We survey coal-mine roadways after gas alarms and roof falls, and today people walk in to do it. We need a tracked mine inspection robot, driven by radio, with a portable radio relay that it can leave standing on the roadway floor.

1. Volume: 40 sets a year.
2. Size: at most 1,500 mm long, 900 mm wide and 1,400 mm high, antenna included.
3. Mass: at most 350 kg, relay included.
4. Atmosphere: methane, coal dust and dripping water. IEC 60079-0 and 60079-1, group I, apply. Anything that must contain an explosion is tested at 10 bar.
5. Driving: 0.9 m/s on the level, slopes of 25 degrees, turning on the spot, steps of 130 mm. At rest, 100 mm of clearance under the hull. Two hours of level driving per charge.
6. Viewing: a zoom camera and a thermal camera, with lamps, that look all round without unwinding and at least 50 degrees up and down.
7. Our instruments must fit: one methane meter (M4, 92 x 200 mm), two multi-gas meters (M4, 68 x 170 mm) and a 3D scanner (103 mm across, 72 mm high, one 1/4-20 screw, two 4 mm dowels on an 88.9 mm circle). The scanner must see over the machine all round, thin posts excepted.
8. Stopping: a button or high methane stops the machine and cuts power outside that isn't intrinsically safe. Gas readings and radio stay on.
9. Recovery: a dead machine can be freed with hand tools and towed out.
10. Relay: at least 850 mm high when standing. Packed, it fits a 250 mm tube. It opens its own stand on command, and stands with a foot on a 60 mm lump.

The maker is a mining-equipment firm with cutting, bending, welding, machining, grinding and painting in house. Its suppliers cast, forge, mould, print, spin, plate, coil springs and build electronics.

The designer's answer:

**What the machine must bear**

1. **Two loads rule.** The test puts 1 MPa on every wall of a flameproof enclosure. The pieces add up to about 425 kg with the relay, or 4,170 N, so I size the drives for that and not for my first estimate of 310 kg. The structural cases are 300 N m at a sprocket and 1,100 N up on one road wheel.

**Keeping an explosion inside**

2. **A flat welded box, not a tube.** A round hull carries pressure in a thin wall. But the battery is 330 x 175 mm in section, a diagonal of 373 mm. Above a 122 mm belly, that tube would top out near 500 mm, against 428 mm over the box's lid ribs, and it has no flat sides for pivots and drives. The box is S355: 8 mm sides, 6 mm floor, 15 mm flange.

3. **Three chambers on two keel ribs.** A side 197 mm high, fixed along both edges, sees 0.5 x (197/8)² = 303 MPa; at 6 mm it would see 539, over the 355 yield. Each keel rib carries a 146 mm strip of floor. Without bulkheads it would span 974 mm and reach about 1,600 MPa; with them the longest bay is 409 mm and the rib, its ends taken as fixed, sees about 283. The front bay governs: it is 307 mm long, but its rib is 32 mm high instead of 46 and sees about 300. The chambers hold battery, electronics and drives.

4. **Ribbed lids.** A rear lid rib carries a strip 138 mm wide, a moment of 3.11 kN m. With the lid as its flange, the 80 x 8 mm rib has a section modulus of 16,700 mm³, so it sees 187 MPa. The 68 M8 screws, class 12.9, sit in blind holes outside the cord. The flame path there is 25 mm, and 9.5 mm to a screw hole.

**Moving on rough floors**

5. **Motors lengthwise.** Two motors with brakes and encoders measure 2 x 225 = 450 mm end to end, and the hull is 434 mm wide inside. So each lies along the hull and drives through a right-angle 35:1 reducer.
   - Slope of 25 degrees, per side: 4,170 x (0.423 + 0.091) x 0.1146 / (2 x 0.9) = 136 N m.
   - Turning on the spot, with side friction of 0.7: about 137 N m.
   - Available: 4.77 x 35 x 0.91 = 152 N m. The driver limits the peak to 300, under the reducer's 320.
   - Speed: 3,000 / 35 / 60 x 12 x 0.06 m = 1.03 m/s.

6. **Track pull bypasses the reducer.** Peak pull plus tension in both runs is 300 / 0.1146 + 2 x 1,100 = 4,820 N. It acts 95 mm outside the hull, so two 32008 taper bearings in a flanged cartridge take it. The outer one sees about 10.7 kN, against a rating near 50. The 40 mm shaft of 42CrMo4 bends at 37 MPa.

7. **Sprung arms outside the hull.** Torsion bars across the hull would need a flame path at every hole. Instead each arm swings on a flanged pin, screwed into blind holes that are backed by welded pads, with a coil-over damper above it. With 1,100 N on one wheel disc, 50 mm off the arm's middle, the grooved 20 mm plate bends sideways at no more than 55,000 / 1,543 = 36 MPa.

8. **The front rocker tensions the track.** Idler and first wheel share one sprung rocker. A screwed idler slide would go slack as the wheels move. Four pairs of upper rollers on jack screws trim the length. The raised idler, 263 mm up, gives the track a steep front run for steps.

9. **Towing.** Six screws, drawn from outside, free each sprocket on a bronze bush. Two tow eyes stand at the stern.

**Looking round and measuring**

10. **Two barrels on a turning column.** Fixed cameras all round would multiply windows and flame paths. Here a 14-way slip ring allows endless pan, and leads reach the barrels through a hollow tilt shaft.
    - At 10 bar the column lifts with π/4 x 124² = 12.1 kN, which the lower 32005 bearing, with a static rating of 32 kN, holds.
    - Pan gives 0.08 x 51 x 70/18 x 0.65 = 10 N m. A 17 kg head, 15 mm off its axis on the slope, needs about 1 plus seal friction.
    - Tilt gives 0.18 x 50 x 70/18 x 0.29 = 10 N m. Allowing 10 kg at 30 mm, it needs 3. Its worm locks itself; pan has a brake.

11. **A tower on its own legs.** Mounted on the body cover, tower and 3D scanner would have to come off with it. Legs on the middle lid carry the tower instead, with the scanner on its roof at 1,020 mm; of its load, only the three meters and the scanner's hat are taken off before that cover lifts.

12. **Steel covers.** At 40 a year, 1.5 mm sheet, laser-cut, bent and welded, needs no moulds. Exposed light alloy is avoided in methane: the two made pieces of aluminium lie inside flameproof enclosures, and the bought radios' aluminium cases sit under covers.

**The relay**

13. **Intrinsically safe, so no pressure shell.** Its canister is sintered PA12 with antistatic paint. Eight sprung legs hook on a collar, which a 300 N actuator draws off. Lowered again, the collar stands behind the legs' horns and stops them once a tip has risen about 75 mm.

**Power, stop and cables**

14. **One 48 V, 60 Ah battery.** Level driving takes about 620 W and the rest 150, so 80% of 2,880 Wh lasts 3 hours. Button and methane contacts act on a safety relay. It opens the contactor, drops the brakes and cuts the outer 24 V supply; gas meters and radio have their own intrinsically safe supply. Without a diode, the charging socket's pins would carry 48 V outside the hull through every stop. The one on the charge fuse's base blocks that; at 20 A and about 1 V it gives off 20 W, which the base leads into the aluminium drive tray. The charger must start without sensing the battery. Each cable leaves the hull through its own flameproof gland in the middle lid.

**Making**

- Hull: laser-cut, bent, welded and stress-relieved; then flange, drive bosses and pivot seats are machined, so that weld distortion is cut away.
- Arms, rockers, posts and brackets: laser-cut S355, with sawn square tube in the brackets, bored where they mate, nickel plated.
- Wheels, hubs, pins and cartridges: turned C45.
- Head: mostly turned 304, with bores and flame paths finished after welding.
- Bought: motors, reducers, dampers, tracks, bearings, cameras, scanners, meters, supplies, glands and battery.

**Assembly and service**

1. Weld, machine, pressure-test and paint the hull.
2. Fit the gear motors, then the cartridges over their screws.
3. Fit arms, dampers and posts with their inner discs.
4. Draw the rocker in, slide track and sprocket on together, then fit the outer discs.
5. Fit battery, trays and cables; close the lids.
6. Fit tower, body cover, middle cover, nose cover, meters and head.

To change the battery, the head, nose cover, speaker panel, middle cover and front lid come off.

**Check against the brief**

1. 40 a year: met; no piece needs a mould or a casting pattern.
2. Size: met; 1,335 x 800 x 1,242 mm.
3. Mass: **missed**; about 425 kg against 350. The 10 bar hull and the steel running gear cause it. At least 75 kg must come out of hull, running gear, covers and head together; the lighter parts have to be worked out, and the walls checked again at 10 bar.
4. Explosion protection: to be tested and certified. The toe of a lid rib, next to a screw, may yield slightly at 10 bar, so the flame gap is gauged afterwards. A rear rib's end also lifts with 138 x 197 = 27,200 N. About 20 kN of that falls on the screw 18 mm away, whose preload at 28 N m is only some 28 / (0.2 x 8) = 17.5 kN, so the gap may open. This joint has to be worked out before release, with screws closer on both sides of each rib end or a wider foot under the toe. Dust and water sealing are to be tested.
5. Speed: met, 1.03 m/s. Slope and turning: met in torque, with 11% in hand; grip is to be tested. Steps: to be tested. Clearance at rest: met, 122 mm. Running time: 3 hours by calculation, to be tested.
6. Viewing: endless pan and 60 degrees of tilt each way are met, but the view all round is **missed**: astern, the body hides about 90 degrees of each camera's level view, so the robot has to turn to look there. A second pair of cameras with lamps, on a turning and tilting head at the stern, would cure it but add mass and flameproof windows, and room for it below the 3D scanner's view is still to be found; will the buyer accept turning the robot instead?
7. Instruments: met, with M4 standoffs at 92 x 200 and 68 x 170 mm and the 3D scanner's own screw and dowels. Its window starts at 1,039 mm, above the roof's 866. One 12 mm post and the whip antenna shade the scanner.
8. Stopping: provided; to be tested. A diode keeps the battery's voltage off the charging socket's pins. If it failed short, they would be live again behind their cap, so they are measured after each charge.
9. Recovery: met, with twelve screws and the tow eyes. Pulled up the slope by one eye, 2,140 N / (2 x 13 x 12) = 7 MPa.
10. Relay: height, packed size and lumps are met, with 975 mm, 220 mm across and 75 mm; opening its own stand is to be tested. The robot has no cradle for it yet, so carrying it in and leaving it standing there is **missed**. It needs one that sets the relay down upright; its place has to be worked out, as behind the stern it would make 1,335 + 220 = 1,555 mm.

Also open: the front wheel stands almost under its pivot, so it yields backward more than upward, and full pull in reverse puts the rocker on its buffer. The load on damper, pins and bracket and the track's slack in that state are still to be calculated; too much slack needs a stiffer front spring, too much load stronger parts or less torque in reverse.

**Next**

The model that follows has none of these changes yet.

1. Settle cradle and mass together, since one adds to the other; both hold up release.
2. Ask the buyer about the view astern; if turning the robot isn't accepted, release waits for the second head too, and its mass and place count in step 1.
3. Work out the screwed joint at the lid ribs' ends, which also holds up release, and calculate the rocker's loads and the track's slack in reverse.

design.py (build123d, millimetres) builds the pieces and their assembly, and ends with product, the parts list, where each made piece names the folder of its shop programs. Its other words: bodies: what moves as one, the first standing still; joins: how the copies of a body hold; joints: a tree, each at 0 in the pose drawn; stops: copies that meet at the end of a range; loops: pins that close a linkage; couples: gears, screws, belts and cables; followers: pushed along until they touch; springs: their two ends; cables: drawn only; order: each copy with the way it comes from, and how far; show: about six seconds of the product at work; beside: lies by the product; yearly: how many are made in a year; spec: the ratings, loads, sizes and flows of such a product; drives: what moves each axis; tools: tool points with their payload. Part 1 of 6:

FILE: design.py
"""Tracked mine inspection robot with its radio relay. x: to the robot's left, y: to its rear, z: up."""
import math
from collections import defaultdict
from functools import cache

from build123d import *


def polar(radius, angle, centre=(0, 0)):
    return (centre[0] + radius * math.cos(math.radians(angle)), centre[1] + radius * math.sin(math.radians(angle)))


def circle_of(count, diameter, first=45, centre=(0, 0)):
    return [polar(diameter / 2, first + 360 * k / count, centre) for k in range(count)]


def corners_of(length, width, centre=(0, 0)):
    return [(centre[0] + i * length / 2, centre[1] + j * width / 2) for i in (-1, 1) for j in (-1, 1)]


def spaced(first, last, count):
    return [first + (last - first) * k / (count - 1) for k in range(count)]


SIDES = {"left": 1, "right": -1}
PITCH = {3: 0.5, 4: 0.7, 5: 0.8, 6: 1, 8: 1.25, 10: 1.5, 12: 1.75}  # ISO coarse threads
CLEAR = {3: 3.4, 4: 4.5, 5: 5.5, 6: 6.6, 8: 9, 10: 11, 12: 13.5}
FINE = 1.5  # pitch of the glands, lock nuts and barrel threads
PRESS, PLAY, BUSH_PLAY, SEAT_FIT = 0.04, 0.05, 0.09, 0.015  # BUSH_PLAY: before the bush is pressed in; SEAT_FIT: a bearing's seat under its ring
FLAME_SPIGOT, FLAME_SEAL, STATIC_CORD = 17, 2.5, 1.5  # a flameproof spigot's length, its O-ring's place behind the shoulder, and that ring's cord

# Track and wheels; places in the side view are (y, z)
TRACK_X, TRACK_WIDTH, TRACK_PITCH, BAND, TREAD = 320, 140, 60, 14, 11
HORN, DRIVE_BAR, TOOTH_POCKET = 22, 10, 8
WHEEL_D, IDLER_D, ROLLER_D, WHEEL_WIDTH, ROLLER_WIDTH, DISC_GAP = 120, 140, 80, 40, 34, 60
AXLE_Z = TREAD + BAND + WHEEL_D / 2
FRONT_WHEEL, IDLER, ROCKER_PIVOT = (-400, AXLE_Z), (-548, 263), (-437, 272)
ARM_WHEELS = [(-100 + 232 * k, AXLE_Z) for k in range(3)]
ROLLERS = [(-235, 372), (226, 372)]
SPROCKET, SPROCKET_TEETH, SPROCKET_T = (535, 215), 12, 12
SPROCKET_SEAT = SPROCKET_TEETH * TRACK_PITCH / (2 * math.pi) - BAND / 2
# hub: diameter, height, cap screw circle, bearing (bore, outside, width), bearing's foot, axle's middle, axle's thread
WHEEL_HUB = dict(d=66, top=46, screws=52, bearing=(20, 42, 16), foot=21, middle=26, thread=16)
ROLLER_HUB = dict(d=58, top=41, screws=44, bearing=(15, 32, 13), foot=20, middle=20, thread=12)
CAP_T, CENTRE_HOLE = 4, (3.5, 3)

# Suspension
ARM_LENGTH, ARM_ANGLE, ARM_T, ARM_WIDTH, LUG_T, LUG_R, BOSS_D = 168, 52, 20, 40, 12, 12, 50
ARM_AXLE = polar(ARM_LENGTH, -ARM_ANGLE)
ARM_EYE = (ARM_AXLE[0] - 7, ARM_AXLE[1] + 58)
ARM_PIVOTS = [(y - ARM_AXLE[0], z - ARM_AXLE[1]) for y, z in ARM_WHEELS]
PIVOT_D, PIVOT_SEAT, PIVOT_RECESS, PIVOT_SCREWS, PIVOT_FACE = 76, 54, 44, 58, 26
PIN_D, PIN_BODY, PIN_FLANGE, PIN_FLANGE_T, PIN_BOLTS, PIN_BORE_DEPTH = 25, 38, 78, 8, 61, 44
NIPPLE_AT, NIPPLE_THREAD, GREASE_AT, GREASE_WAY, V_RING = 56, 8, 88, 4, (46, 6, 1, 0.8)  # along the pin; V-ring: outside, fitted width, stretch on the pin, bend of its lip
PILOT_D, PILOT_PROUD = 20, 7  # dowels in the hull's sides that locate pins, brackets and guides and take their shear
BUSH_D, BUSH_LENGTH, BUSH_FLANGE, BUSH_FLANGE_T, HUB_IN, HUB_OUT = 31, 18, 39, 2, -28, 14
SHOCK_LENGTH, SHOCK_DROOP, SHOCK_LEAN, SPRING_FOOT, SPRING_TOP, SEAT_THREAD, SEAT_T = 157, 14, 17, 27, 129, 30, 6
SPRING_BORE, SPRING_SPIGOT, SEAT_D = 34, (33.5, 7), {"Damper": 48, "Front damper": 52}  # a spigot on each seat centres the spring: diameter, length
# outside, wire, coils, free length. As they sit they press with 2800, 475 and 840 N: the first and the last also bear the track's tension of 1100 N
SPRINGS = {name: (SPRING_BORE + 2 * wire, wire, coils, free) for name, wire, coils, free in (("Front spring", 9, 6, 122), ("Spring", 5.5, 7, 124), ("Rear spring", 6.5, 6.5, 122))}
EYE_HOLE, EYE_BUSH, FORK_WIDTH, SHOULDER_THREAD, POST_PLAY, KEYWAY = 10, 12, 25, 13, 0.4, 3.3
DAMPERS, ROD_THREAD = {"Damper": (92, 4), "Front damper": (106, 6)}, SPRING_TOP - 1  # top of the body, and the rubber bump stop on the rod
SHOCK_TOP_Z = AXLE_Z + 58 + SHOCK_LENGTH
SHOCK_TOPS = [(-352, SHOCK_TOP_Z)] + [(y + ARM_EYE[0], SHOCK_TOP_Z) for y, z in ARM_PIVOTS]
ROCKER_EYE = polar(SHOCK_LENGTH, -90 - SHOCK_LEAN, SHOCK_TOPS[0])
TUBE, TUBE_WALL, EAR_T, EAR_GAP, EAR_REACH, FOOT_T = 40, 3, 6, 18, 41, 8
BRACKET_BOLTS, GUIDE_BOLTS, BRACKET_HEEL, GUSSET = [(-11, -31), (11, -31)], [(-31, -8), (31, -8)], (20, 78), (54, 4)  # heel: width, drop; gusset: side, thickness
BRACKETS = [(y + EAR_REACH * (1 if k == 0 else -1), z) for k, (y, z) in enumerate(SHOCK_TOPS)]
GUIDE_Z, GUIDE_WIDTH, GUIDE_HEIGHT, POST_WIDTH, POST_HEAD, POST_EAR, JACK_AT, JACK_LUG, TENSION_TRAVEL = 288, 50, 60, 26, 34, -22, -33, (8, 24), (-22, 6)

# Hull: a welded flameproof box (IEC 60079-1, group I) in three chambers, for battery, electronics and drives
# Each chamber is tested at 10 bar: keel ribs and lid ribs keep the panels so narrow that no plate passes 320 MPa
HULL_X, SIDE_T, FLOOR_T, BULKHEAD_T, BELLY, FLANGE_Z, FLANGE_T, LID_T = 225, 8, 6, 8, 122, 325, 15, 8
HULL_FRONT, BOW_FOOT, HULL_REAR, STERN_CUT = -525, -415, 615, 50
HULL_LINE = [(HULL_FRONT, FLANGE_Z), (BOW_FOOT, BELLY), (HULL_REAR - STERN_CUT, BELLY), (HULL_REAR, BELLY + STERN_CUT), (HULL_REAR, FLANGE_Z)]
INNER_X, FLOOR_Z, LID_Z = HULL_X - SIDE_T, BELLY + FLOOR_T, FLANGE_Z + FLANGE_T
LID_TOP = LID_Z + LID_T
BULKHEADS = (-100, 150)
CHAMBERS = {"front": (HULL_FRONT, BULKHEADS[0]), "middle": BULKHEADS, "rear": (BULKHEADS[1], HULL_REAR)}
FLANGE_WIDTH, LID_GAP, LID_BOLT_EDGE, CORD_EDGE, CORD_D, CORD_GROOVE, CORD_CORNER = 32, 1, 12, 28, 3, (4, 2.4), 10  # the flame path outside the cord is 25 long, and 9.5 to a screw hole
RIB_HEIGHT, RIB_T, RIB_OVERRUN, RIB_END = 80, 8, 5, (110, 30)  # overrun: past the row of screws; end: length of the taper, height
LID_RIBS = {"front": (-52, 52), "middle": (7,), "rear": (327, 438)}  # x of the front lid's, which run lengthwise; y of the others
KEEL_X, KEEL_T, KEEL_LOW, KEEL_HIGH, KEEL_STERN, KEEL_RAMP = 75, 10, 32, 46, 20, (120, 140)
GLANDS, GLAND_STEM, GLAND_PITCH = {16: 8, 20: 12}, 15, 36  # by their thread: the thickest cable; each also grips one that is 4 thinner


def gland_row(level, *names):
    """By its cable, each gland's thread and place."""
    return {name: (20 if name in ("plus", "minus", "head") else 16, (GLAND_PITCH * (k - (len(names) - 1) / 2), level)) for k, name in enumerate(names)}


LID_GLANDS = gland_row(-40, "gas hub", "microphone", "speaker", "lidar", "scanner", "head", "camera", "stop", "lamps", "radio")
BULKHEAD_GLANDS = {"front": gland_row(296, "minus", "plus"), "rear": gland_row(284, "converter", "minus", "plus", "drivers", "torque off", "right brake", "contactor", "left brake")}
ISOLATOR, CHARGE_PORT, STERN_THREAD, ENTRY_PAD, TOW_EYE = (34, 280), (-34, 280), 25, (114, 46), (34, 215, 26, 12)  # eye: reach, height, hole, thickness
SKIRT_BOSS, BOSS_THREAD, LID_BOLT_PITCH, LID_THREAD, BLIND_FLOOR = (9, 15), 10, 75, 10, 3  # boss: hole in the side, length; floor: the metal under a blind hole
PAD_T, PAD_RELIEF, PIVOT_PAD, BRACKET_PAD, GUIDE_PAD = 8, 5, 84, (44, 60, -12), (84, 38, -1)  # pads: length, height, middle
BOSS_HEIGHT, TRAY_T, DRIVE_TRAY_T = KEEL_LOW, 4, 6
TRAY_Z, DRIVE_TRAY_Z = FLOOR_Z + KEEL_LOW, FLOOR_Z + KEEL_HIGH
BATTERY, BATTERY_Y, BATTERY_SHOULDER, BATTERY_PLUG, BATTERY_HANDLE = (330, 250, 175), -265, 130, (55, 150), (130, 12)  # plug: behind the middle, height; handle: span, bar
BATTERY_FEET = corners_of(BATTERY[0] + 24, BATTERY[1] - 50, (0, BATTERY_Y))
MAIN_TRAY, MAIN_TRAY_FEET = (370, 180, 24), corners_of(2 * KEEL_X, 88, (0, -15))
DRIVE_TRAY, DRIVE_TRAY_FEET = (168, 384, 380), [(s * KEEL_X, y) for s in (-1, 1) for y in (198, 315, 432, 564)]
# bought units on the trays: length, width, height, middle, cooling fins
MAIN_UNITS = {"Converter": (120, 74, 42, (-110, -15), 7), "Controller": (120, 74, 52, (110, -15), 9), "Fuse holder": (46, 60, 36, (0, -8), 0),
              "Safe supply": (66, 70, 44, (-137, 72), 0), "Network switch": (66, 70, 30, (-46, 72), 0), "Stop relay": (30, 70, 60, (27, 72), 0)}
DRIVE_UNITS = {"Motor driver": (120, 96, 48, (0, 260), 9), "Contactor": (66, 52, 56, (30, 470), 0), "Drive fuse": (42, 70, 36, (-50, 473), 0),
               "Branch fuse": (24, 70, 36, (44, 534), 0), "Charge fuse": (38, 52, 36, (-37, 538), 0)}
DRIVER_STEP, EAR, SENSOR_SUPPLY, SENSOR_SUPPLY_Z = 110, 12, (208, 70, 28), 230  # the sensor supply hangs behind the front bulkhead
SAFETY_BOARD, SAFETY_BOARD_AT, BOARD_T, BOARD_EDGE, STANDOFF = (122, 74), (118, 73), 1.6, 4, 8
SAFETY_PLUGS = {"supply": (-44, -28), "switch": (-28, -28), "head": (-12, -28), "lamps": (4, -28), "units": (20, -28), "controller": (40, -28),
                "stop relay": (-40, 28), "torque off": (-16, 28), "right brake": (4, 28), "contactor": (24, 28), "left brake": (44, 28)}

# Track drive, along the sprocket's axis from the hull's side
CARTRIDGE_D, CARTRIDGE_FLANGE, CARTRIDGE_FLANGE_T, CARTRIDGE_BOLTS, CARTRIDGE_SPIGOT, CARTRIDGE_NOSE, CARTRIDGE_END = 84, 150, 10, circle_of(6, 132, 0), 112, 78, 67
DRIVE_HOLE, DRIVE_FACE, REDUCER_FACE, REDUCER_PILOT, REDUCER_BOLTS = 124, 26, -SIDE_T - 1, 80, circle_of(8, 95, 0)  # the boss welded through the side: its hole, its two faces
SHAFT_SPACER, TOW_BUSH, TOW_PLAY = 46, (62, 70, 4), 0.3  # bush: outside, flange, its thickness
TAPER, TAPER_AT, CAGE_ROOM, SEAL = (40, 68, 19), (-3, 37), 4, (50, 68, 8)  # 32008 bearings, lip seal
SHAFT_D, SHAFT_STUB, SHAFT_COLLAR, SHAFT_END, SHAFT_TAIL = 40, 30, (56, 71), 125, -100
HUB_KEY, STUB_KEY = (12, 8, 45, 98), (8, 7, 60, -62)  # DIN 6885: width, height, length, middle
HUB_D, HUB_FLANGE_T, HUB_PILOT, HUB_BOLTS, HUB_END = 96, 9, 56, 80, 127
REDUCER, REDUCER_AXIS, REDUCER_NECK, REDUCER_RATIO, REDUCER_THREAD = 116, -74, 110, 35, 18
MOTOR, MOTOR_LENGTH, MOTOR_PILOT, MOTOR_BOLTS, MOTOR_SHAFT, BRAKE_LENGTH, ENCODER_LENGTH, MOTOR_SOCKETS = 110, 155, 95, 92, 19, 42, 28, 66

# Covers; plans are (x, y)
SHEET, SEAM, OPEN_SEAM, GROMMET_HOLE = 1.5, 0.1, 1, 12  # OPEN_SEAM: between covers that come off one by one
COVER_X, SKIRT_Z, BROW_Z, DECK_Z, BROW = HULL_X + SHEET, 300, 443, 468, 22
NOSE_PLAN = [(97, -575), (135, -538), (176, -395), (158, -240), (158, -90), (COVER_X, 0)]
WING_HIGH, WING_LOW = 429, 395
BODY_FRONT, BODY_CORNER, BODY_SHOULDER, BODY_REAR, BODY_END, BODY_TOP = (193, 10), 67, 712, 580, 692, 782
POD_FRONT, POD_SEAM = 110, 205
POD_LINE = [(COVER_X, 460), (283, 460), (318, 537), (318, 718), (281, BODY_TOP)]
ROOF_FOOT, ROOF_TOP, ROOF_Z, RECESS = (274, 116, 425), (160, 265, 335), 866, (192, 192)  # half width, front, rear
SKIRT_SCREWS = {"nose": (-481, -382), "middle": (-60, -20), "body": (48, 170, 400, 440)}
SKIRT_SCREW_Z, SKIRT_HOLE, SEAM_SCREW, WING_SCREW_X, EARTH_SCREW_Z = 312, (124, 320), 11, 193, 440  # seam screw: from its seam
NOSE_PORT_Z, NOSE_PORT_D, NOSE_SCREWS, MICROPHONE, HEADLAMP = 377, 56, (74, 92), (-77, 375), (181, 366)
SCANNER_Y, SCANNER_BOSS, SCANNER_D, SCANNER_HEIGHT, SCANNER_Z, SCANNER_SCREWS, SCANNER_POST, SCANNER_LEAD = -545, 15, 80, 72, 482, 68, 46, (-15, -452)  # boss: behind the middle
SPEAKER_Z, SPEAKER_PANEL, PANEL_SCREWS, SPEAKER_D, SPEAKER_SCREWS = 570, (160, 146), (136, 122), 118, circle_of(4, 106, 0)
CONTROL_BOX, CONTROL_TOP, CONTROL_FOOT, CONTROL_HOLE = (212, 445, 686), 834, 18, (160, 636)
KNOBS, STOP_BUTTON, ANTENNA, ANTENNA_TIP = [(115, 535), (172, 540)], (188, 664), (252, 556), 1242
HATCH_LINE, HATCH_SCREWS = [(180, 14), (404, 14), (334, 126), (268, 126)], [(222, 54), (368, 52)]  # (y, up the slope)
HATCH_LIP, GASKET_T, GASKET_GAP, HANDLE_AT, HANDLE_SPAN, HANDLE_HEIGHT, HANDLE_D = 22, 3, 2.5, (298, 96), 76, 36, 8

# Instrument tower
TOWER_X, TOWER_FRONT, TOWER_REAR, TOWER_CORNER, TOWER_FOOT, TOWER_BROW, TOWER_TOP, TOWER_INSET, TOWER_T = 95, 25, 185, 22, 700, 997, 1020, 18, 1.5
LOUVRE, LOUVRE_X, LOUVRE_ROWS = (52, 8, 3.5), 32, [726 + 12 * k for k in range(4)] + [812 + 12 * k for k in range(13)]
TOWER_Y, TOWER_BOLTS, TOWER_HOLE, LIDAR_LEAD = 95, corners_of(130, 90, (0, 95)), (0, 110), (-28, 20)
FRONT_METER_Z, FRONT_METER_SCREWS, SIDE_METER_Z, SIDE_METER_SCREWS, METER_STANDOFF = 880, (92, 200), 898, (68, 170), 8
LIDAR_D, LIDAR_HEIGHT, LIDAR_WINDOW, LIDAR_POST, HAT_Z, HAT_T, HAT_CORNER, STANDOFF_HOLE = 103, 72, (19, 56), 59, 1116, 1.5, 4, 7.1
LIDAR_THREAD, LIDAR_DOWELS, LIDAR_PLATE_T = (6.35, 1.27), circle_of(2, 88.9, 0), 4  # the scanner's own mount: 1/4-20 UNC and two dowels
TOWER_GROMMETS = {"left wall 0": (742, 768), "right wall 2": (860,)}
LIDAR_HAT, SCANNER_HAT = [(0, 0), (67, 0), (75, 13), (89, 17)], [(0, 0), (24, 0), (38, 10), (51, 10)]  # radius, drop
STAND_X, STAND_T, STAND_FOOT, STAND_SHELF, STAND_WIDTHS = 120, 4, 32, 50, (74, 120)
STAND_BOLTS = corners_of(2 * (STAND_X + 19), 46, (0, TOWER_Y))
STAND_Z, BRACE_BAR, BRACE_CLEAR = LID_TOP + BOSS_HEIGHT, 36, 16  # bar: its height at the leg
STAND_UNITS, STAND_UNIT_Z = {"Radio": (130, 80, 34), "Gas hub": (130, 80, 44)}, 550

# Pan-tilt head, flameproof like the hull: each joint has at least 12.5 of unbroken metal gap, 8 of thread or 10 of cement
# 10 bar lifts the column with 12.1 kN: the turntable's thick middle leads that through spindle and nut into the lower taper bearing (static rating 32 kN)
PAN_Y, HEAD_Z, TILT_Z, RIDGE_Z = -254, 495, 620, 486  # at any pan and tilt the barrels clear scanner, ridge and body
PLINTH_FOOT, PLINTH_TOP, PLINTH_BORE, PLINTH_BOLTS, BASE_BOLTS, RIDGE = 196, 166, 120, [polar(86, a) for a in (27, 153, 207, 333)], circle_of(6, 147, 0), (84, 66)
COLUMN_D, COLUMN_BORE, COLUMN_FOOT, COLUMN_TOP, COLUMN_SEAM, SPIGOT_D, BASE_TOP, TABLE_Z, TABLE_T, TABLE_BOSS = 142, 125, 538, 688, 666, 124, 547, 562, 6, 6
LID_BORE, LID_SCREWS, PAN_GEAR_SCREWS, BASE_COVER_SCREWS, LID_CROWN, LID_SEAT, BASE_NECK, BASE_BOLT_SEAT = 126, 134, 56, 96, 11, (12, 4), 132, DECK_Z + 12
TABLE_SCREWS, TABLE_LEDGE = [polar(59, a) for a in (0, 45, 135, 180, 270, 315)], (110, 5)  # ledge: bore, height
PAN_SEAL, BASE_BORE, SLIP_RING_Z, CUP_FOOT = (128, 3), 80, 490, 420  # seal: outside, height
CUP_BORE, CUP_FLOOR, SOCKET_THREAD, HEAD_ELBOW = 52, 10, 25, (42, 44)  # the plug's elbow: reach, drop under the cup
HOME_SENSOR, HOME_MAGNET, PAN_HOME, TILT_HOME = (5, 0.5, 8, 10), (6, 3), (-28, 0), (8, 24)  # sensor: thread, pitch, stem, body
PAN_BEARING, PAN_BEARING_AT, PAN_SHOULDERS, TILT_BEARING = (25, 47, 15), (513, 532), (31, 41), (20, 32, 7)  # 32005 and 6804; shoulders: inner, outer
MODULE, WHEEL_TEETH, PINION_TEETH, GEAR_WIDTH, BACKLASH = 1, 70, 18, 8, 0.08
GEAR_CENTRES = MODULE * (WHEEL_TEETH + PINION_TEETH) / 2
STEPPER, STEPPER_PILOT, STEPPER_SCREWS, STEPPER_SHAFT, STEPPER_KEY = 28, 16, 23, 6, 2
GEARHEAD_END, STEPPER_END, STEPPER_BRAKE_END, STEPPER_LENGTH = 40, 85, 110, 122  # the pan drive, from its face: gearhead, motor, brake, encoder
WORM_MOTOR, WORM_NECK, WORM_CASE, WORM_CENTRES, WORM_MOTOR_END, WORM_LENGTH = 35, 12, 40, 17, 56, 70  # the tilt drive; motor and encoder hang under its output
PAN_MESH, TILT_MESH = (360 * teeth / WHEEL_TEETH for teeth in (43, 4))  # where each pinion stands on its wheel
TILT_MOUNT_X, TILT_GEAR_X, TRUNNION, TRUNNION_D, TRUNNION_SEAT, TILT_SHAFT_END = 32, 41, (68, 92), 54, 30, 126
TILT_RANGE, STOP_RADIUS, STOP_PIN, STOP_GROOVE = 60, 21.5, (5, 12, 7), (6, 5)  # pin: diameter, length, sunk; groove: width, depth
LOCK_LAND, THREAD_START, SPIGOT_END, THREAD_END = 6, 8.5, 21, 22.5  # a screwed cover, from its shoulder: a land for the lock screw, the O-ring, then eight turns
MOUNT_T, TILT_MOUNT_SCREWS, BOARD_MOUNT_Y, BOARD_MOUNT_SCREWS = 3, [(24.5, -38), (24.5, 20.5)], 30, [(-16, 47), (16, 47)]
HEAD_BOARD, HEAD_BOARD_Z, HEAD_PLUG_MOUTH = (64, 92), 620, 4
HEAD_PLUGS = {"slip ring": (0, 42, True), "left barrel": (-17, 42, True), "right barrel": (17, 42, True), "pan motor": (16, 28, False), "tilt motor": (-16, 28, False)}  # they face up; True: on the back
BARREL_X, BARREL_D, BARREL_THREAD, BARREL_REAR, BARREL_FRONT, BEZEL, WINDOW_D, HUB_NECK = 165, 92, 84, -110, 62, 14, 60, 36
WINDOW_T, GUARD_T, WINDOW_RING, LAMP_GLASS, LAMP_RING = 8, 2, (64, 46, 9, 3), (42, 7), (46, 33, 8, 2)  # retaining rings: thread, bore, length, plain nose
LAMP_D, LAMP_OUT, LAMP_LEAN, LAMP_FRONT, LAMP_SEAM, LAMP_REAR, LAMP_THREAD, STALK_D = 60, 97, 15, 36, -22, -54, 52, 14
LAMP_BORE, LAMP_ROOM, LAMP_LEDGE, CARRIER_T, CARRIER_SCREWS = 31, 44, -31, 5, circle_of(2, 37, 0)
STALK_WALL, SHAFT_BORE, FLAT_WIDTH, FLAT_DEPTH, CABLE_SLOT = 3, 11, 10, 1, (-10, 10)
SLED_DROP, SLED_HALF, SLED_SCREWS, CAMERA_FACE, CAMERA_SCREWS = 27, 17, circle_of(2, 74, 0), BARREL_FRONT - 32, [(0, -35), (0, 15)]
SLED_LAND, SPANNER_HOLES = (68, -78, -68), circle_of(2, 44, 0)  # the land in the barrel that the sled is screwed to: bore, rear, front

# Relay: intrinsically safe, so its canister is only a weather cover; like the robot it shows no light metal and no bare plastic wall
RELAY_AT, RELAY_TURN, LEGS, LEG_PIN, LEG_REACH, LEG_T, LEG_DEPTH, LEG_HORN = (580, 915), 30, 8, (78, 32), 600, 8, 14, (9, 26)  # horn: its back behind the pin, its top over it
FOOT_D, RELAY_FOOT_T, LEG_LUG_T, LEG_SPRING, LEG_TOE, LEG_HOLE = 196, 5, 4, (1.4, 11.2), 10, 6.2  # spring: wire, coil's length
NECK_D, CAN_D, CAN_FOOT, CAN_TOP, CAN_LID, CAN_FACING, CAN_SCREWS, NECK_CIRCLE = 50, 132, 102, 340, 22, -105, 114, 32
COLLAR_T, COLLAR_BUSH, COLLAR_PLAY, COLLAR_TRAVEL, COLLAR_FREE, ACTUATOR_AT = 5, 60, 0.3, 25, 19, 52  # at the free lift, hooks and horns both pass the collar
COLLAR_GAP, LEG_HOOK = 12.5, (4, 6)  # from the legs' pins to the collar's rim; hook: its bite on that rim, its width
COLLAR_Z = LEG_PIN[1] + LEG_DEPTH / 2 + COLLAR_PLAY
CAN_GASKET = (2, 1.6)  # free, squeezed
CAN_RIM = CAN_TOP - CAN_GASKET[1]
MAST_D, MAST_TOP, UPPER_MAST_D, RELAY_TOP, RELAY_CAP_D, CROSSBAR_Z, AERIAL_AT, HANGER_AT = 34, 560, 24, 975, 178, 735, 50, 23


# ---------------------------------------------------------------- features, each added to the open BuildPart
CENTRE, UP, DOWN = ((0, 0),), (0, 0, 1), (0, 0, -1)
SIDE_VIEW = Plane.YZ  # sketch (y, z), along +x
FRONT_VIEW = Plane.XZ  # sketch (x, z), along -y


def bevelled(corners):
    """A corner (u, v, c) becomes a chamfer of c."""
    out = []
    for before, corner, after in zip(corners[-1:] + corners[:-1], corners, corners[1:] + corners[:1]):
        here = Vector(*corner[:2])
        ends = [here + (Vector(*other[:2]) - here).normalized() * corner[2] for other in (before, after)] if len(corner) > 2 else [here]
        out += [(p.X, p.Y) for p in ends]
    return out


def turned(*corners, on=Plane.XY, mode=Mode.ADD):
    """Revolves a half section of (diameter, z) or (diameter, z, chamfer)."""
    with BuildSketch(Plane(on.origin, on.x_dir, -on.y_dir)) as section:
        Polygon(*bevelled([(c[0] / 2, *c[1:]) for c in corners]), align=None)
    revolve(section.sketch, Axis(on.origin, on.z_dir), mode=mode)


def ring(outside, inside, z0, z1, edge=0.0):
    c = (edge,) if edge else ()
    turned((inside, z0, *c), (outside, z0, *c), (outside, z1, *c), (inside, z1, *c))


def rod(d, z0, z1, spots=CENTRE, on=Plane.XY, mode=Mode.ADD):
    with BuildSketch(on.offset(z0)) as plan:
        with Locations(*spots):
            Circle(d / 2)
    extrude(plan.sketch, z1 - z0, dir=on.z_dir, mode=mode)


def bore(d, z0, z1, spots=CENTRE, on=Plane.XY):
    rod(d, z0, z1, spots, on, Mode.SUBTRACT)


def block(length, width, z0, z1, spots=CENTRE, r=0.0, on=Plane.XY, mode=Mode.ADD):
    with BuildSketch(on.offset(z0)) as plan:
        with Locations(*spots):
            RectangleRounded(length, width, r) if r else Rectangle(length, width)
    extrude(plan.sketch, z1 - z0, dir=on.z_dir, mode=mode)


def pocket(length, width, z0, z1, spots=CENTRE, r=0.0, on=Plane.XY):
    block(length, width, z0, z1, spots, r, on, Mode.SUBTRACT)


def prism(corners, z0, z1, on=Plane.XY, mode=Mode.ADD, r=0.0):
    with BuildSketch(on.offset(z0)) as plan:
        Polygon(*bevelled(list(corners)), align=None)
        if r:
            fillet(plan.vertices(), r)
    extrude(plan.sketch, z1 - z0, dir=on.z_dir, mode=mode)


def hexagon(flats, z0, z1, on=Plane.XY, mode=Mode.ADD):
    prism(circle_of(6, flats / math.cos(math.pi / 6), 0), z0, z1, on, mode)


def slot(a, b, width, z0, z1, on=Plane.XY, mode=Mode.ADD):
    with BuildSketch(on.offset(z0)) as plan:
        SlotCenterPoint(((a[0] + b[0]) / 2, (a[1] + b[1]) / 2), b, width)
    extrude(plan.sketch, z1 - z0, dir=on.z_dir, mode=mode)


def tapped(m, z, depth, spots=CENTRE, on=Plane.XY):
    """Blind threads from level z downward (upward for a negative depth), with the tap drill two pitches deeper."""
    bore(m, z, z - depth, spots, on)
    bore(m - PITCH[m], z, z - depth - math.copysign(2 * PITCH[m], depth), spots, on)


def drilled(d, z, floor, spot=(0, 0), on=Plane.XY):
    """A blind hole from level z to its floor, with the drill's point beyond."""
    turned((0, z), (d, z), (d, floor), (0, floor + math.copysign(0.3 * d, floor - z)), on=Plane(on.from_local_coords(spot), on.x_dir, on.z_dir), mode=Mode.SUBTRACT)


def countersunk(m, z, through, spots=CENTRE, on=Plane.XY):
    """Seats for ISO 10642 heads at level z, and their clearance holes down to level through."""
    sink = math.copysign((2.24 * m - CLEAR[m]) / 2, z - through)
    for spot in spots:
        turned((0, z), (2.24 * m, z), (CLEAR[m], z - sink), (CLEAR[m], through), (0, through), on=Plane(on.from_local_coords(spot), on.x_dir, on.z_dir), mode=Mode.SUBTRACT)


def flame_spigot(bore_d, shoulder, way):
    """Corners of a plain spigot, from its shoulder to its end: a groove for the O-ring, then the flame path."""
    d, root, near, far = bore_d - 0.1, bore_d - 2.4, FLAME_SEAL - 1, FLAME_SEAL + 1
    return [(size, shoulder + way * z, *edge) for size, z, *edge in ((d, 0), (d, near), (root, near), (root, far), (d, far), (d, FLAME_SPIGOT, 0.6))]


def toothed(teeth, z0, z1):
    """Keeps the involute teeth of a blank: 20 degrees, with a gap on +x."""
    pitch_r = MODULE * teeth / 2
    base, root, tip = pitch_r * math.cos(math.radians(20)), pitch_r - 1.25 * MODULE, pitch_r + MODULE + 0.2
    involute = lambda r: math.tan(a := math.acos(min(base / r, 1))) - a
    half_gap = lambda r: math.degrees((math.pi * MODULE / 2 + BACKLASH) / (2 * pitch_r) + involute(r) - involute(pitch_r))
    radii = (max(base, root + 0.3), pitch_r + 0.2 * MODULE, tip)
    with BuildSketch(Plane.XY.offset(z0)) as gaps:
        with BuildLine():
            flanks = [[polar(r, s * half_gap(r)) for r in radii] for s in (-1, 1)]
            for flank in flanks:
                ThreePointArc(*flank)
            Polyline(flanks[0][0], polar(root, -0.6 * half_gap(radii[0])), polar(root, 0.6 * half_gap(radii[0])), flanks[1][0])
            Line(flanks[0][2], flanks[1][2])
        make_face()
    extrude([gaps.sketch.face().rotate(Axis.Z, 360 * k / teeth) for k in range(teeth)], z1 - z0, dir=(0, 0, 1), mode=Mode.SUBTRACT)


# ---------------------------------------------------------------- sheet metal
def inset(corners, normal, amounts):
    """A flat outline with each edge moved inward by its amount: the two ends of each new edge."""
    ways = [(b - a).normalized() for a, b in zip(corners, corners[1:] + corners[:1])]
    starts, ends = [], []
    for k, corner in enumerate(corners):
        n0, n1, a0, a1 = normal.cross(ways[k - 1]), normal.cross(ways[k]), amounts[k - 1], amounts[k]
        c = n0.dot(n1)
        meet = corner + (n0 * (a0 - c * a1) + n1 * (a1 - c * a0)) / (1 - c * c) if c < 0.999 else None
        ends.append(corner + n0 * a0 if meet is None else meet)
        starts.append(corner + n1 * a1 if meet is None else meet)
    return list(zip(starts, ends[1:] + ends[:1]))


class Skin:
    """The outside of a faceted cover. A sheet is some of its facets: each is bent from the one named before it that it borders; the other edges are weld seams, or open ones between two covers."""

    def __init__(self, thickness, radius):
        self.t, self.radius, self.corners, self.normal, self.cover = thickness, radius, {}, {}, {}

    def facet(self, name, outward, *corners):
        corners = [Vector(*c) for c in corners]
        normal = sum((a.cross(b) for a, b in zip(corners, corners[1:] + corners[:1])), Vector()).normalized()
        turn = 1 if normal.dot(Vector(*outward)) > 0 else -1
        self.corners[name], self.normal[name] = corners[::turn], normal * turn

    def pair(self, name, outward, *corners):
        for side, s in SIDES.items():
            self.facet(f"{side} {name}", (s * outward[0], *outward[1:]), *[(s * x, y, z) for x, y, z in corners])

    def across(self, name, outward, *corners):
        self.facet(name, outward, *corners, *[(-x, y, z) for x, y, z in corners[::-1]])

    def edges(self, name):
        return list(zip(self.corners[name], self.corners[name][1:] + self.corners[name][:1]))

    def neighbour(self, name, a, b):
        """The facet beyond an edge, that edge's number in it, and the angle between the two (positive on a ridge)."""
        way = (b - a).normalized()
        for other in self.corners:
            for k, (p, q) in enumerate(self.edges(other) if other != name else ()):
                if max((p - a).cross(way).length, (q - a).cross(way).length) < 0.01 and min((p - a).dot(way), (b - a).length) - max((q - a).dot(way), 0) > 1:
                    return other, k, math.atan2(self.normal[name].cross(self.normal[other]).dot(way), self.normal[name].dot(self.normal[other]))
        return None, None, 0

    def sheet(self, *names):
        """The flats (name: corners) and the bends (parent, child, the two ends on the parent's outside, angle) of one sheet."""
        beyond = {n: [self.neighbour(n, a, b) for a, b in self.edges(n)] for n in names}
        parent = {n: next(p for p in names[:k] if p in [o[0] for o in beyond[n]]) for k, n in enumerate(names) if k}
        rank, trimmed = list(self.corners).index, {}
        for n in names:
            amounts = []
            for other, _, angle in beyond[n]:
                if other and (parent.get(n) == other or parent.get(other) == n):
                    amounts.append((self.radius + self.t * (angle > 0)) * math.tan(abs(angle) / 2))
                else:
                    seam = 4 * SEAM if other in names else SEAM if self.cover.get(other) == self.cover.get(n) else OPEN_SEAM
                    amounts.append((seam / 2 + self.t * math.sin(max(angle, 0)) * (rank(other) < rank(n))) if other else 0)
            trimmed[n] = inset(self.corners[n], self.normal[n], amounts)
        bends = []
        for child, n in parent.items():
            k = [o[0] for o in beyond[n]].index(child)
            (a, b), (p, q) = trimmed[n][k], trimmed[child][beyond[n][k][1]]
            way = (b - a).normalized()
            relief = [0 if abs((here - there).dot(way)) < 1e-4 and beyond[n][step % len(beyond[n])][0] not in names else self.t / 2 for here, there, step in ((a, q, k - 1), (b, p, k + 1))]
            bends.append((n, child, a + way * (max((q - a).dot(way), 0) + relief[0]), a + way * (min((p - a).dot(way), (b - a).length) - relief[1]), beyond[n][k][2]))
        flats = {n: [p for k, edge in enumerate(e) for p in edge[(edge[0] - e[k - 1][1]).length < 1e-6:]] for n, e in trimmed.items()}
        return flats, bends

    def fold(self, *names):
        """Adds the sheet to the open BuildPart: its flats, then its bends."""
        flats, bends = self.sheet(*names)
        for n, corners in flats.items():
            extrude(Face(Wire.make_polygon(corners)), self.t, dir=-self.normal[n])
        for n, _, a, b, angle in bends:
            inward = -self.normal[n]
            axis = Axis(a + inward * (self.radius + self.t if angle > 0 else -self.radius), (b - a) * math.copysign(1, angle))
            revolve(Face(Wire.make_polygon([a, b, b + inward * self.t, a + inward * self.t])), axis, abs(math.degrees(angle)))


# ---------------------------------------------------------------- standard parts
HEADS = {3: (5.5, 2.5), 4: (7, 3), 5: (8.5, 4), 6: (10, 5), 8: (13, 6), 10: (16, 8)}  # ISO 4762: head, key
BUTTONS = {3: (5.7, 1.65), 4: (7.6, 2.2), 5: (9.5, 2.75), 6: (10.5, 3.3)}  # ISO 7380
FLATS = {3: 5.5, 5: 8, 6: 10, 8: 13, 12: 18, 16: 24}
STANDARDS = {"Cap screw": "ISO4762", "Sunk screw": "ISO10642", "Button screw": "ISO7380", "Bolt": "ISO4017", "Set screw": "ISO4026"}


@cache
def make_screw(kind, m, length):
    tip = [(0, -length), (m, -length, 0.4)]
    with BuildPart() as part:
        if kind == "Cap screw":
            turned(*tip, (m, 0), (HEADS[m][0], 0), (HEADS[m][0], m, 0.1 * m), (0, m))
            hexagon(HEADS[m][1], 0.45 * m, m, mode=Mode.SUBTRACT)
        elif kind == "Sunk screw":
            turned(*tip, (m, -0.62 * m), (2.24 * m, 0), (0, 0))
            hexagon(0.62 * m, -0.44 * m, 0, mode=Mode.SUBTRACT)
        elif kind == "Button screw":
            d, high = BUTTONS[m]
            turned(*tip, (m, 0), (d, 0), (d, 0.15 * high), (0.85 * d, 0.6 * high), (0.76 * m, high), (0, high))
            hexagon(0.6 * m, 0.4 * high, high, mode=Mode.SUBTRACT)
        elif kind == "Bolt":
            turned(*tip, (m, 0), (0, 0))
            hexagon(FLATS[m], 0, {8: 5.3, 12: 7.5}[m])
        else:
            turned(*tip, (m, 0), (0, 0))
            hexagon(m / 2, -m / 2, 0, mode=Mode.SUBTRACT)
    return part.part


@cache
def make_nut(m, height):
    with BuildPart() as part:
        hexagon(FLATS[m], 0, height)
        turned((m, 0), (FLATS[m], 0), (1.2 * FLATS[m], 0.06 * FLATS[m]), (1.2 * FLATS[m], height - 0.06 * FLATS[m]), (FLATS[m], height), (m, height), mode=Mode.INTERSECT)
    return part.part


@cache
def make_ring(outside, inside, height, edge=0.0):
    with BuildPart() as part:
        ring(outside, inside, 0, height, edge)
    return part.part


def make_inner_ring(bore_d, outside, width):
    return make_ring(bore_d + 0.32 * (outside - bore_d), bore_d, width)


def make_outer_ring(bore_d, outside, width):
    return make_ring(outside, bore_d + 0.32 * (outside - bore_d) + 0.2, width, 0.3)


@cache
def make_o_ring(bore_d, cord):
    with BuildPart() as part:
        Torus((bore_d + cord) / 2, cord / 2)
    return part.part


@cache
def make_key(width, height, length):
    with BuildPart() as part:
        slot(((width - length) / 2, 0), ((length - width) / 2, 0), width, 0, height)
    return part.part


@cache
def make_dowel(d, length):
    with BuildPart() as part:
        turned((0, 0), (d, 0, 0.1 * d), (d, length, 0.1 * d), (0, length))
    return part.part


@cache
def make_gland(m):
    cable = GLANDS[m]
    with BuildPart() as part:
        turned((cable, -GLAND_STEM), (m, -GLAND_STEM, 0.5), (m, 0), (m, 6), (m + 4, 6), (m + 4, 24, 2), (cable, 24))
        hexagon(m + 4, 0, 4)
        bore(cable, 0, 4)
    return part.part


@cache
def make_clinch_nut():
    with BuildPart() as part:
        turned((5, -0.9), (6.4, -0.9), (6.4, 0), (8.7, 0), (8.7, 2), (5, 2))
    return part.part


@cache
def make_grommet():
    with BuildPart() as part:
        turned((6, -SHEET - 3), (GROMMET_HOLE - 1, -SHEET - 3), (GROMMET_HOLE + 2, -SHEET - 0.5), (GROMMET_HOLE + 2, -SHEET), (GROMMET_HOLE, -SHEET), (GROMMET_HOLE, 0), (17, 0), (17, 3, 1), (10, 5), (6, 5))
    return part.part


@cache
def make_insert():
    with BuildPart() as part:
        ring(5, 4, -8, 0)
    return part.part


def ears_of(length, width):
    return corners_of(length + EAR, width - 16)


def sockets_of(length, width):
    rows = (10, 30, 50) if length < 80 and width >= 70 else (10, 40) if length < 40 else (10,)
    return [(x, width / 2 - back) for back in rows for x in (spaced(12 - length / 2, length / 2 - 12, round(length / 26)) if length > 40 else [0])]


@cache
def make_unit(length, width, height, middle=None, fins=0, m=4):
    """A bought electrical unit: eared base, case, cooling fins, and one to three rows of keyed sockets on top."""
    with BuildPart() as part:
        block(length + 2 * EAR, width, 0, 3, r=3)
        block(length, width, 3, height - 8, r=3)
        if fins:
            block(2.5, width - 24, height - 8, height, [(x, -10) for x in spaced(6 - length / 2, length / 2 - 6, fins)])
        sockets = sockets_of(length, width)
        block(16, 14, height - 8, height, sockets, r=1)
        pocket(12, 10, height - 2, height, sockets)
        bore(CLEAR[m], 0, 3, ears_of(length, width))
    return part.part


# ---------------------------------------------------------------- track and wheels
TRACK_WHEELS = [(SPROCKET, SPROCKET_SEAT), (ROLLERS[1], ROLLER_D / 2), (ROLLERS[0], ROLLER_D / 2), (IDLER, IDLER_D / 2), (FRONT_WHEEL, WHEEL_D / 2), (ARM_WHEELS[-1], WHEEL_D / 2)]


def track_line(out):
    """The loop round the wheels, out mm beyond their rims, beginning where it meets the sprocket."""
    leaves = [math.degrees(math.atan2(b[1] - a[1], b[0] - a[0]) - math.acos((ra - rb) / math.dist(a, b))) for (a, ra), (b, rb) in zip(TRACK_WHEELS, TRACK_WHEELS[1:] + TRACK_WHEELS[:1])]
    edges = []
    for k, (centre, r) in enumerate(TRACK_WHEELS):
        turn, (next_centre, next_r) = (leaves[k] - leaves[k - 1]) % 360, TRACK_WHEELS[(k + 1) % len(TRACK_WHEELS)]
        edges.append(Edge.make_three_point_arc(*[polar(r + out, leaves[k - 1] + turn * f, centre) for f in (0, 0.5, 1)]))
        edges.append(Edge.make_line(polar(r + out, leaves[k], centre), polar(next_r + out, leaves[k], next_centre)))
    return edges


CORD_LINE = track_line(BAND / 2)
TRACK_LENGTH = sum(e.length for e in CORD_LINE)
TRACK_LINKS = round(TRACK_LENGTH / TRACK_PITCH)
FIRST_BAR = CORD_LINE[0].length / 2
SPROCKET_PHASE = math.degrees(math.atan2((CORD_LINE[0] @ 0.5).Y - SPROCKET[1], (CORD_LINE[0] @ 0.5).X - SPROCKET[0]))


def track_plane(link):
    """On the cord line at that link: x along the track, z outward."""
    run = (FIRST_BAR + link * TRACK_LENGTH / TRACK_LINKS) % TRACK_LENGTH
    for edge in CORD_LINE:
        if run <= edge.length:
            way = edge % (run / edge.length)
            return Plane(edge @ (run / edge.length), way, (way.Y, -way.X, 0))
        run -= edge.length


def tapered_lug(across, foot, top, z0, z1):
    with BuildPart() as lug:
        for (length, width), z in ((foot, z0), (top, z1)):
            with BuildSketch(Plane.XY.offset(z)):
                with Locations((0, across)):
                    Rectangle(length, width)
        loft(ruled=True)
    return lug.part


@cache
def make_track():
    tread = lambda across, width: tapered_lug(across, (38, width), (18, width - 10), BAND / 2 - 4, BAND / 2 + TREAD)
    rows = [(tread(s * 53, 33), 0.25 * s) for s in (-1, 1)] + [(tread(s * 19, 34), -0.25 * s) for s in (-1, 1)]
    rows += [(tapered_lug(s * 20, (32, 16), (10, 9), 2 - BAND / 2, -BAND / 2 - HORN), 0) for s in (-1, 1)]
    rows += [(tapered_lug(0, (20, 34), (10, 34), 2 - BAND / 2, -BAND / 2 - DRIVE_BAR), 0)]
    tooth_pocket = tapered_lug(0, (32, 20), (24, 18), -BAND / 2 - 3, TOOTH_POCKET - BAND / 2)
    with BuildPart() as part:
        extrude(Face(Wire(track_line(BAND)), [Wire(track_line(0))]), TRACK_WIDTH / 2, both=True)
        add([track_plane(k + 0.5) * tooth_pocket for k in range(TRACK_LINKS)], mode=Mode.SUBTRACT)
        add([track_plane(k + phase) * lug for lug, phase in rows for k in range(TRACK_LINKS)])
    return part.part


def dish_of(d, hub):
    """The hollow in a disc's outer face: inner and outer diameter, depth, and the radius in its corners."""
    return (hub["d"], d - 12, 17.5, 3) if d > ROLLER_D else (hub["d"], d - 9, 3, 0.5)


def disc(d, width, hub):
    inner, outer, depth, corner = dish_of(d, hub)
    seat, foot, top = hub["bearing"][1] - SEAT_FIT, hub["foot"], hub["top"]
    with BuildPart() as part:
        turned((d - 6, 0, 0.5), (d, 0, 1.5), (d, width, 1.5), (inner, width), (inner, top, 0.3), (seat, top, 0.5), (seat, foot), (seat - 6, foot), (seat - 6, foot - 2), (d - 6, foot - 2, 2))
        with BuildSketch(Plane.XZ):
            with Locations(((inner + outer) / 4, width)):
                RectangleRounded((outer - inner) / 2, 2 * depth, corner)
        revolve(axis=Axis.Z, mode=Mode.SUBTRACT)
        tapped(4, top, 9, circle_of(4, hub["screws"]))
    return part.part


@cache
def make_road_wheel():
    return disc(WHEEL_D, WHEEL_WIDTH, WHEEL_HUB)


@cache
def make_idler():
    return disc(IDLER_D, WHEEL_WIDTH, WHEEL_HUB)


@cache
def make_roller():
    return disc(ROLLER_D, ROLLER_WIDTH, ROLLER_HUB)


def cap(d, screws, spigot, reach, hollow):
    """Its spigot centres it, and in a wheel holds the bearing's outer ring."""
    with BuildPart() as part:
        turned((0, CAP_T), (d, CAP_T, 0.8), (d, 0), (spigot - 0.1, 0), (spigot - 0.1, -reach, 0.4), (spigot - 6, -reach), (spigot - 6, hollow), (0, hollow))
        countersunk(4, CAP_T, 0, circle_of(4, screws))
    return part.part

def hub_cap(hub):
    return cap(hub["d"], hub["screws"], hub["bearing"][1], hub["top"] - hub["foot"] - hub["bearing"][2], 1.5)


@cache
def make_wheel_cap():
    return hub_cap(WHEEL_HUB)


@cache
def make_roller_cap():
    return hub_cap(ROLLER_HUB)


@cache
def make_pivot_cap():
    return cap(PIVOT_D, PIVOT_SCREWS, PIVOT_RECESS, 2, 1.5)


def axle_marks(hub):
    """From the axle's middle: the bearing's shoulder, the end of its seat, and the axle's end."""
    shoulder = DISC_GAP / 2 + hub["foot"]
    return shoulder, shoulder + hub["bearing"][2] - 2.5, DISC_GAP / 2 + hub["top"] + 0.5


def axle(hub):  # pressed into its arm up to the collar
    (shoulder, seat_end, end), seat, middle, m = axle_marks(hub), hub["bearing"][0], hub["middle"], hub["thread"]
    half = [(middle - 1, shoulder, 0.3), (seat, shoulder), (seat, seat_end, 0.4), (m, seat_end), (m, end, 1), (CENTRE_HOLE[0], end), (0, end - CENTRE_HOLE[1])]
    with BuildPart() as part:
        turned(*[(c[0], -c[1], *c[2:]) for c in half[::-1]], (middle - 1, -ARM_T / 2 - 1), (middle + PRESS, -ARM_T / 2 + 1), (middle + PRESS, ARM_T / 2), (middle + 4, ARM_T / 2), (middle + 4, ARM_T / 2 + 5, 0.5), (middle - 1, ARM_T / 2 + 5), *half)
    return part.part


@cache
def make_wheel_axle():
    return axle(WHEEL_HUB)


@cache
def make_roller_axle():
    return axle(ROLLER_HUB)


# ---------------------------------------------------------------- suspension
def from_rocker(spot):
    return (spot[0] - ROCKER_PIVOT[0], spot[1] - ROCKER_PIVOT[1])


ARM_GROOVE = (polar(52, -ARM_ANGLE), polar(ARM_LENGTH - 36, -ARM_ANGLE), 18, 6)  # ends, width, depth
LUG_RELIEF, ROCKER_CLAMPS = 2 * LUG_R + 8, [(-70, -30), (-8, -136)]


def shock_lug(eye):
    """Thins the lug for the damper's fork, and bores it for its bush."""
    for s in (-1, 1):
        bore(LUG_RELIEF, s * LUG_T / 2, s * ARM_T, [eye])
    bore(EYE_BUSH, -ARM_T, ARM_T, [eye])


@cache
def make_swing_arm():
    with BuildPart() as part:
        rod(PIVOT_D, -ARM_T / 2, ARM_T / 2)
        rod(BOSS_D, -ARM_T / 2, ARM_T / 2, [ARM_AXLE])
        slot((0, 0), ARM_AXLE, ARM_WIDTH, -ARM_T / 2, ARM_T / 2)
        slot(polar(-20, 90 - ARM_ANGLE, ARM_EYE), ARM_EYE, 2 * LUG_R, -ARM_T / 2, ARM_T / 2)
        for s in (-1, 1):
            slot(*ARM_GROOVE[:3], s * (ARM_T / 2 - ARM_GROOVE[3]), s * ARM_T, mode=Mode.SUBTRACT)
        shock_lug(ARM_EYE)
        bore(PIVOT_SEAT, -ARM_T, ARM_T)
        bore(WHEEL_HUB["middle"], -ARM_T, ARM_T, [ARM_AXLE])
    return part.part


@cache
def make_rocker():
    idler, wheel, eye = from_rocker(IDLER), from_rocker(FRONT_WHEEL), from_rocker(ROCKER_EYE)
    with BuildPart() as part:
        rod(PIVOT_D, -ARM_T / 2, ARM_T / 2)
        slot((0, 0), idler, BOSS_D, -ARM_T / 2, ARM_T / 2)
        slot(idler, wheel, BOSS_D, -ARM_T / 2, ARM_T / 2)
        prism([(0, 0), idler, wheel, (eye[0] - 8, eye[1] - 22), (eye[0] - 34, eye[1] + 4), (-20, -55)], -ARM_T / 2, ARM_T / 2)
        slot((eye[0] - 18, eye[1] - 24), eye, 2 * LUG_R, -ARM_T / 2, ARM_T / 2)
        shock_lug(eye)
        bore(PIVOT_SEAT, -ARM_T, ARM_T)
        bore(WHEEL_HUB["middle"], -ARM_T, ARM_T, [idler, wheel])
        bore(CLEAR[6], -ARM_T, ARM_T, ROCKER_CLAMPS)  # to hold it on the mill
    return part.part


@cache
def make_pivot_hub():
    with BuildPart() as part:
        turned((BUSH_D, HUB_IN, 0.5), (PIVOT_SEAT + PRESS, HUB_IN, 1), (PIVOT_SEAT + PRESS, ARM_T / 2), (PIVOT_D, ARM_T / 2), (PIVOT_D, PIVOT_FACE, 0.5), (PIVOT_RECESS, PIVOT_FACE, 0.5), (PIVOT_RECESS, HUB_OUT), (BUSH_D, HUB_OUT, 0.5))
        tapped(4, PIVOT_FACE, 9, circle_of(4, PIVOT_SCREWS))
    return part.part


@cache
def make_pivot_bush():
    with BuildPart() as part:
        turned((PIN_D, -BUSH_LENGTH, 0.4), (BUSH_D + PRESS, -BUSH_LENGTH, 0.6), (BUSH_D + PRESS, 0), (BUSH_FLANGE, 0), (BUSH_FLANGE, BUSH_FLANGE_T), (PIN_D, BUSH_FLANGE_T, 0.4))
    return part.part


PIN_SHOULDER, PIN_END = TRACK_X - HULL_X + HUB_IN - BUSH_FLANGE_T - 0.1, TRACK_X - HULL_X + HUB_OUT + BUSH_FLANGE_T + 0.1


@cache
def make_pivot_pin():
    with BuildPart() as part:
        turned((0, PIN_BORE_DEPTH), (PILOT_D, PIN_BORE_DEPTH), (PILOT_D, 0, 0.5), (PIN_FLANGE, 0), (PIN_FLANGE, PIN_FLANGE_T, 1), (PIN_BODY, PIN_FLANGE_T, 1.5), (PIN_BODY, PIN_SHOULDER, 0.5), (PIN_D - BUSH_PLAY, PIN_SHOULDER), (PIN_D - BUSH_PLAY, PIN_END, 0.8), (0, PIN_END))
        bore(CLEAR[8], 0, PIN_FLANGE_T, circle_of(4, PIN_BOLTS))
        tapped(8, PIN_END, 18)
        bore(GREASE_WAY, NIPPLE_AT, PIN_END)  # grease goes from the nipple to between the bushes
        bore(GREASE_WAY - 1, 0, PIN_D, [(0, GREASE_AT)], FRONT_VIEW)
        drilled(6 - PITCH[6], PIN_BODY, -GREASE_WAY, (0, NIPPLE_AT), FRONT_VIEW)
        bore(6, PIN_BODY / 2 - NIPPLE_THREAD, PIN_BODY, [(0, NIPPLE_AT)], FRONT_VIEW)
    return part.part


@cache
def make_grease_nipple():  # DIN 71412 A
    with BuildPart() as part:
        turned((0, -5), (6, -5, 0.4), (6, 0), (6, 4), (4.6, 6), (6.5, 8), (6.5, 9), (4, 11), (0, 11))
        hexagon(7, 0, 3)
    return part.part


@cache
def make_v_ring():  # its lip runs on the hub's inner face, which is flat to 52 where a VA-38 asks 50
    outside, width, stretch, bend = V_RING
    with BuildPart() as part:
        turned((PIN_BODY - stretch, -width), (outside, -width), (outside, -2.5), (BUSH_FLANGE + 2.5, -2.5), (outside, bend), (outside - 2, bend), (BUSH_FLANGE, -2.5), (PIN_BODY - stretch, -2.5))
    return part.part


@cache
def make_shoulder_screw(shoulder):  # ISO 7379
    with BuildPart() as part:
        turned((0, -shoulder - SHOULDER_THREAD), (8, -shoulder - SHOULDER_THREAD, 0.6), (8, -shoulder), (EYE_HOLE - 0.03, -shoulder, 0.2), (EYE_HOLE - 0.03, 0), (16, 0), (16, 7, 0.7), (0, 7))
        hexagon(5, 3, 7, mode=Mode.SUBTRACT)
    return part.part


@cache
def make_pivot_washer():
    with BuildPart() as part:
        ring(36, CLEAR[8], 0, 6)
        countersunk(8, 6, 0)
    return part.part


@cache
def make_damper_body(kind):
    top, half, seat, (spigot, rise) = DAMPERS[kind][0], FORK_WIDTH / 2, SEAT_D[kind], SPRING_SPIGOT
    with BuildPart() as part:
        slot((0, 0), (0, 12), 22, -half, half, SIDE_VIEW)
        pocket(LUG_T + 0.4, 30, -12, LUG_R + 3)
        turned((0, 18), (30, 18), (seat, SPRING_FOOT - 3), (seat, SPRING_FOOT), (spigot, SPRING_FOOT), (spigot, SPRING_FOOT + rise, 1), (27, SPRING_FOOT + rise),
               (27, top, 1), (10.1, top), (10.1, top - 5), (21, top - 5), (21, 24), (0, 24))
        bore(EYE_HOLE, -half, half, on=SIDE_VIEW)
        rod(8, half, half + 10, [(0, SPRING_FOOT - 8)], SIDE_VIEW)  # the rebound adjuster
    return part.part


@cache
def make_damper_rod(kind):
    piston, half = DAMPERS[kind][0] - 5 - SHOCK_DROOP, EAR_GAP / 2 - 0.2
    with BuildPart() as part:
        turned((0, piston - 7), (20.9, piston - 7), (20.9, piston), (10, piston), (10, ROD_THREAD), (SEAT_THREAD, ROD_THREAD), (SEAT_THREAD, SPRING_TOP + 8), (16, SPRING_TOP + 10), (16, SHOCK_LENGTH), (0, SHOCK_LENGTH))
        rod(22, -half, half, [(0, SHOCK_LENGTH)], SIDE_VIEW)
        bore(EYE_HOLE, -half, half, [(0, SHOCK_LENGTH)], SIDE_VIEW)
    return part.part


def coil(name):
    outside, wire, *_ = SPRINGS[name]
    return make_ring(outside, outside - 2 * wire, SPRING_TOP - SPRING_FOOT)


@cache
def make_front_spring():  # the rocker is the track's sprung tensioner: it takes up 34 mm of track, and meets its buffer at 5000 N, when the wheel is 13 up and 40 back or the track pulls 2100 N
    return coil("Front spring")


@cache
def make_spring():
    return coil("Spring")


@cache
def make_rear_spring():
    return coil("Rear spring")


def spring_seat(kind):
    spigot, drop = SPRING_SPIGOT
    with BuildPart() as part:
        turned((SEAT_THREAD, -drop), (spigot, -drop, 0.5), (spigot, 0), (SEAT_D[kind], 0, 0.5), (SEAT_D[kind], SEAT_T, 1.5), (SEAT_THREAD, SEAT_T))
    return part.part


@cache
def make_spring_seat():
    return spring_seat("Damper")


@cache
def make_front_spring_seat():
    return spring_seat("Front damper")


BRACKET_TUBE = TRACK_X + EAR_GAP / 2 - HULL_X - FOOT_T
GUIDE_TUBE = TRACK_X - GUIDE_WIDTH / 2 - HULL_X - FOOT_T


def square_tube(length):
    with BuildPart() as part:
        block(TUBE, TUBE, 0, length, r=TUBE_WALL + 1)
        pocket(TUBE - 2 * TUBE_WALL, TUBE - 2 * TUBE_WALL, 0, length, r=1)
    return part.part


@cache
def make_bracket_tube():
    return square_tube(BRACKET_TUBE)


@cache
def make_guide_tube():
    return square_tube(GUIDE_TUBE)


@cache
def make_bracket_foot():
    half = [(TUBE / 2 + 2, TUBE / 2 + 3), (TUBE / 2 + 2, BRACKET_BOLTS[0][1] - 10), (BRACKET_HEEL[0] / 2, BRACKET_BOLTS[0][1] - 24), (BRACKET_HEEL[0] / 2, -BRACKET_HEEL[1])]
    with BuildPart() as part:
        prism(half[::-1] + [(-x, y) for x, y in half], 0, FOOT_T, r=4)
        bore(CLEAR[8], 0, FOOT_T, BRACKET_BOLTS)
        bore(PILOT_D, 0, FOOT_T)
    return part.part


@cache
def make_bracket_gusset():  # from the tube to the foot's heel, for the damper's pull
    side, thickness = GUSSET
    with BuildPart() as part:
        prism([(0, 0, 5), (side, 0), (side, 4), (4, side), (0, side)], -thickness / 2, thickness / 2)
    return part.part


@cache
def make_guide_foot():
    with BuildPart() as part:
        block(82, TUBE + 4, 0, FOOT_T, r=4)
        bore(CLEAR[8], 0, FOOT_T, GUIDE_BOLTS)
        bore(PILOT_D, 0, FOOT_T)
    return part.part


def ear(root):
    with BuildPart() as part:
        prism([(root, -TUBE / 2 + 4), (TUBE / 2 + 3, -TUBE / 2 + 4), (EAR_REACH, -LUG_R), (EAR_REACH, LUG_R), (TUBE / 2 + 3, TUBE / 2 - 4), (root, TUBE / 2 - 4)], 0, EAR_T)
        if root < TUBE / 2:
            block(TUBE, TUBE, 0, EAR_T, r=TUBE_WALL + 1)
        rod(2 * LUG_R, 0, EAR_T, [(EAR_REACH, 0)])
        bore(EYE_HOLE, 0, EAR_T, [(EAR_REACH, 0)])
    return part.part


@cache
def make_outer_ear():
    return ear(0)


@cache
def make_inner_ear():
    return ear(TUBE / 2)


GUIDE_LINE = [(-TUBE / 2 - 2, -TUBE / 2), (TUBE / 2 + 2, -TUBE / 2), (TUBE / 2 + 2, GUIDE_HEIGHT - TUBE / 2), (-TUBE / 2 - 2, GUIDE_HEIGHT - TUBE / 2),
              (-TUBE / 2 - 2, JACK_LUG[1]), (JACK_AT - 10, JACK_LUG[1]), (JACK_AT - 10, JACK_LUG[0]), (-TUBE / 2 - 2, JACK_LUG[0])]


@cache
def make_post_guide():
    """x: along the track, y: up."""
    with BuildPart() as part:
        prism(GUIDE_LINE, -GUIDE_WIDTH / 2, GUIDE_WIDTH / 2)
        pocket(POST_WIDTH + POST_PLAY, ARM_T + POST_PLAY, -GUIDE_HEIGHT, GUIDE_HEIGHT, on=FRONT_VIEW)
        bore(8, -GUIDE_HEIGHT, GUIDE_HEIGHT, [(JACK_AT, 0)], FRONT_VIEW)
    return part.part
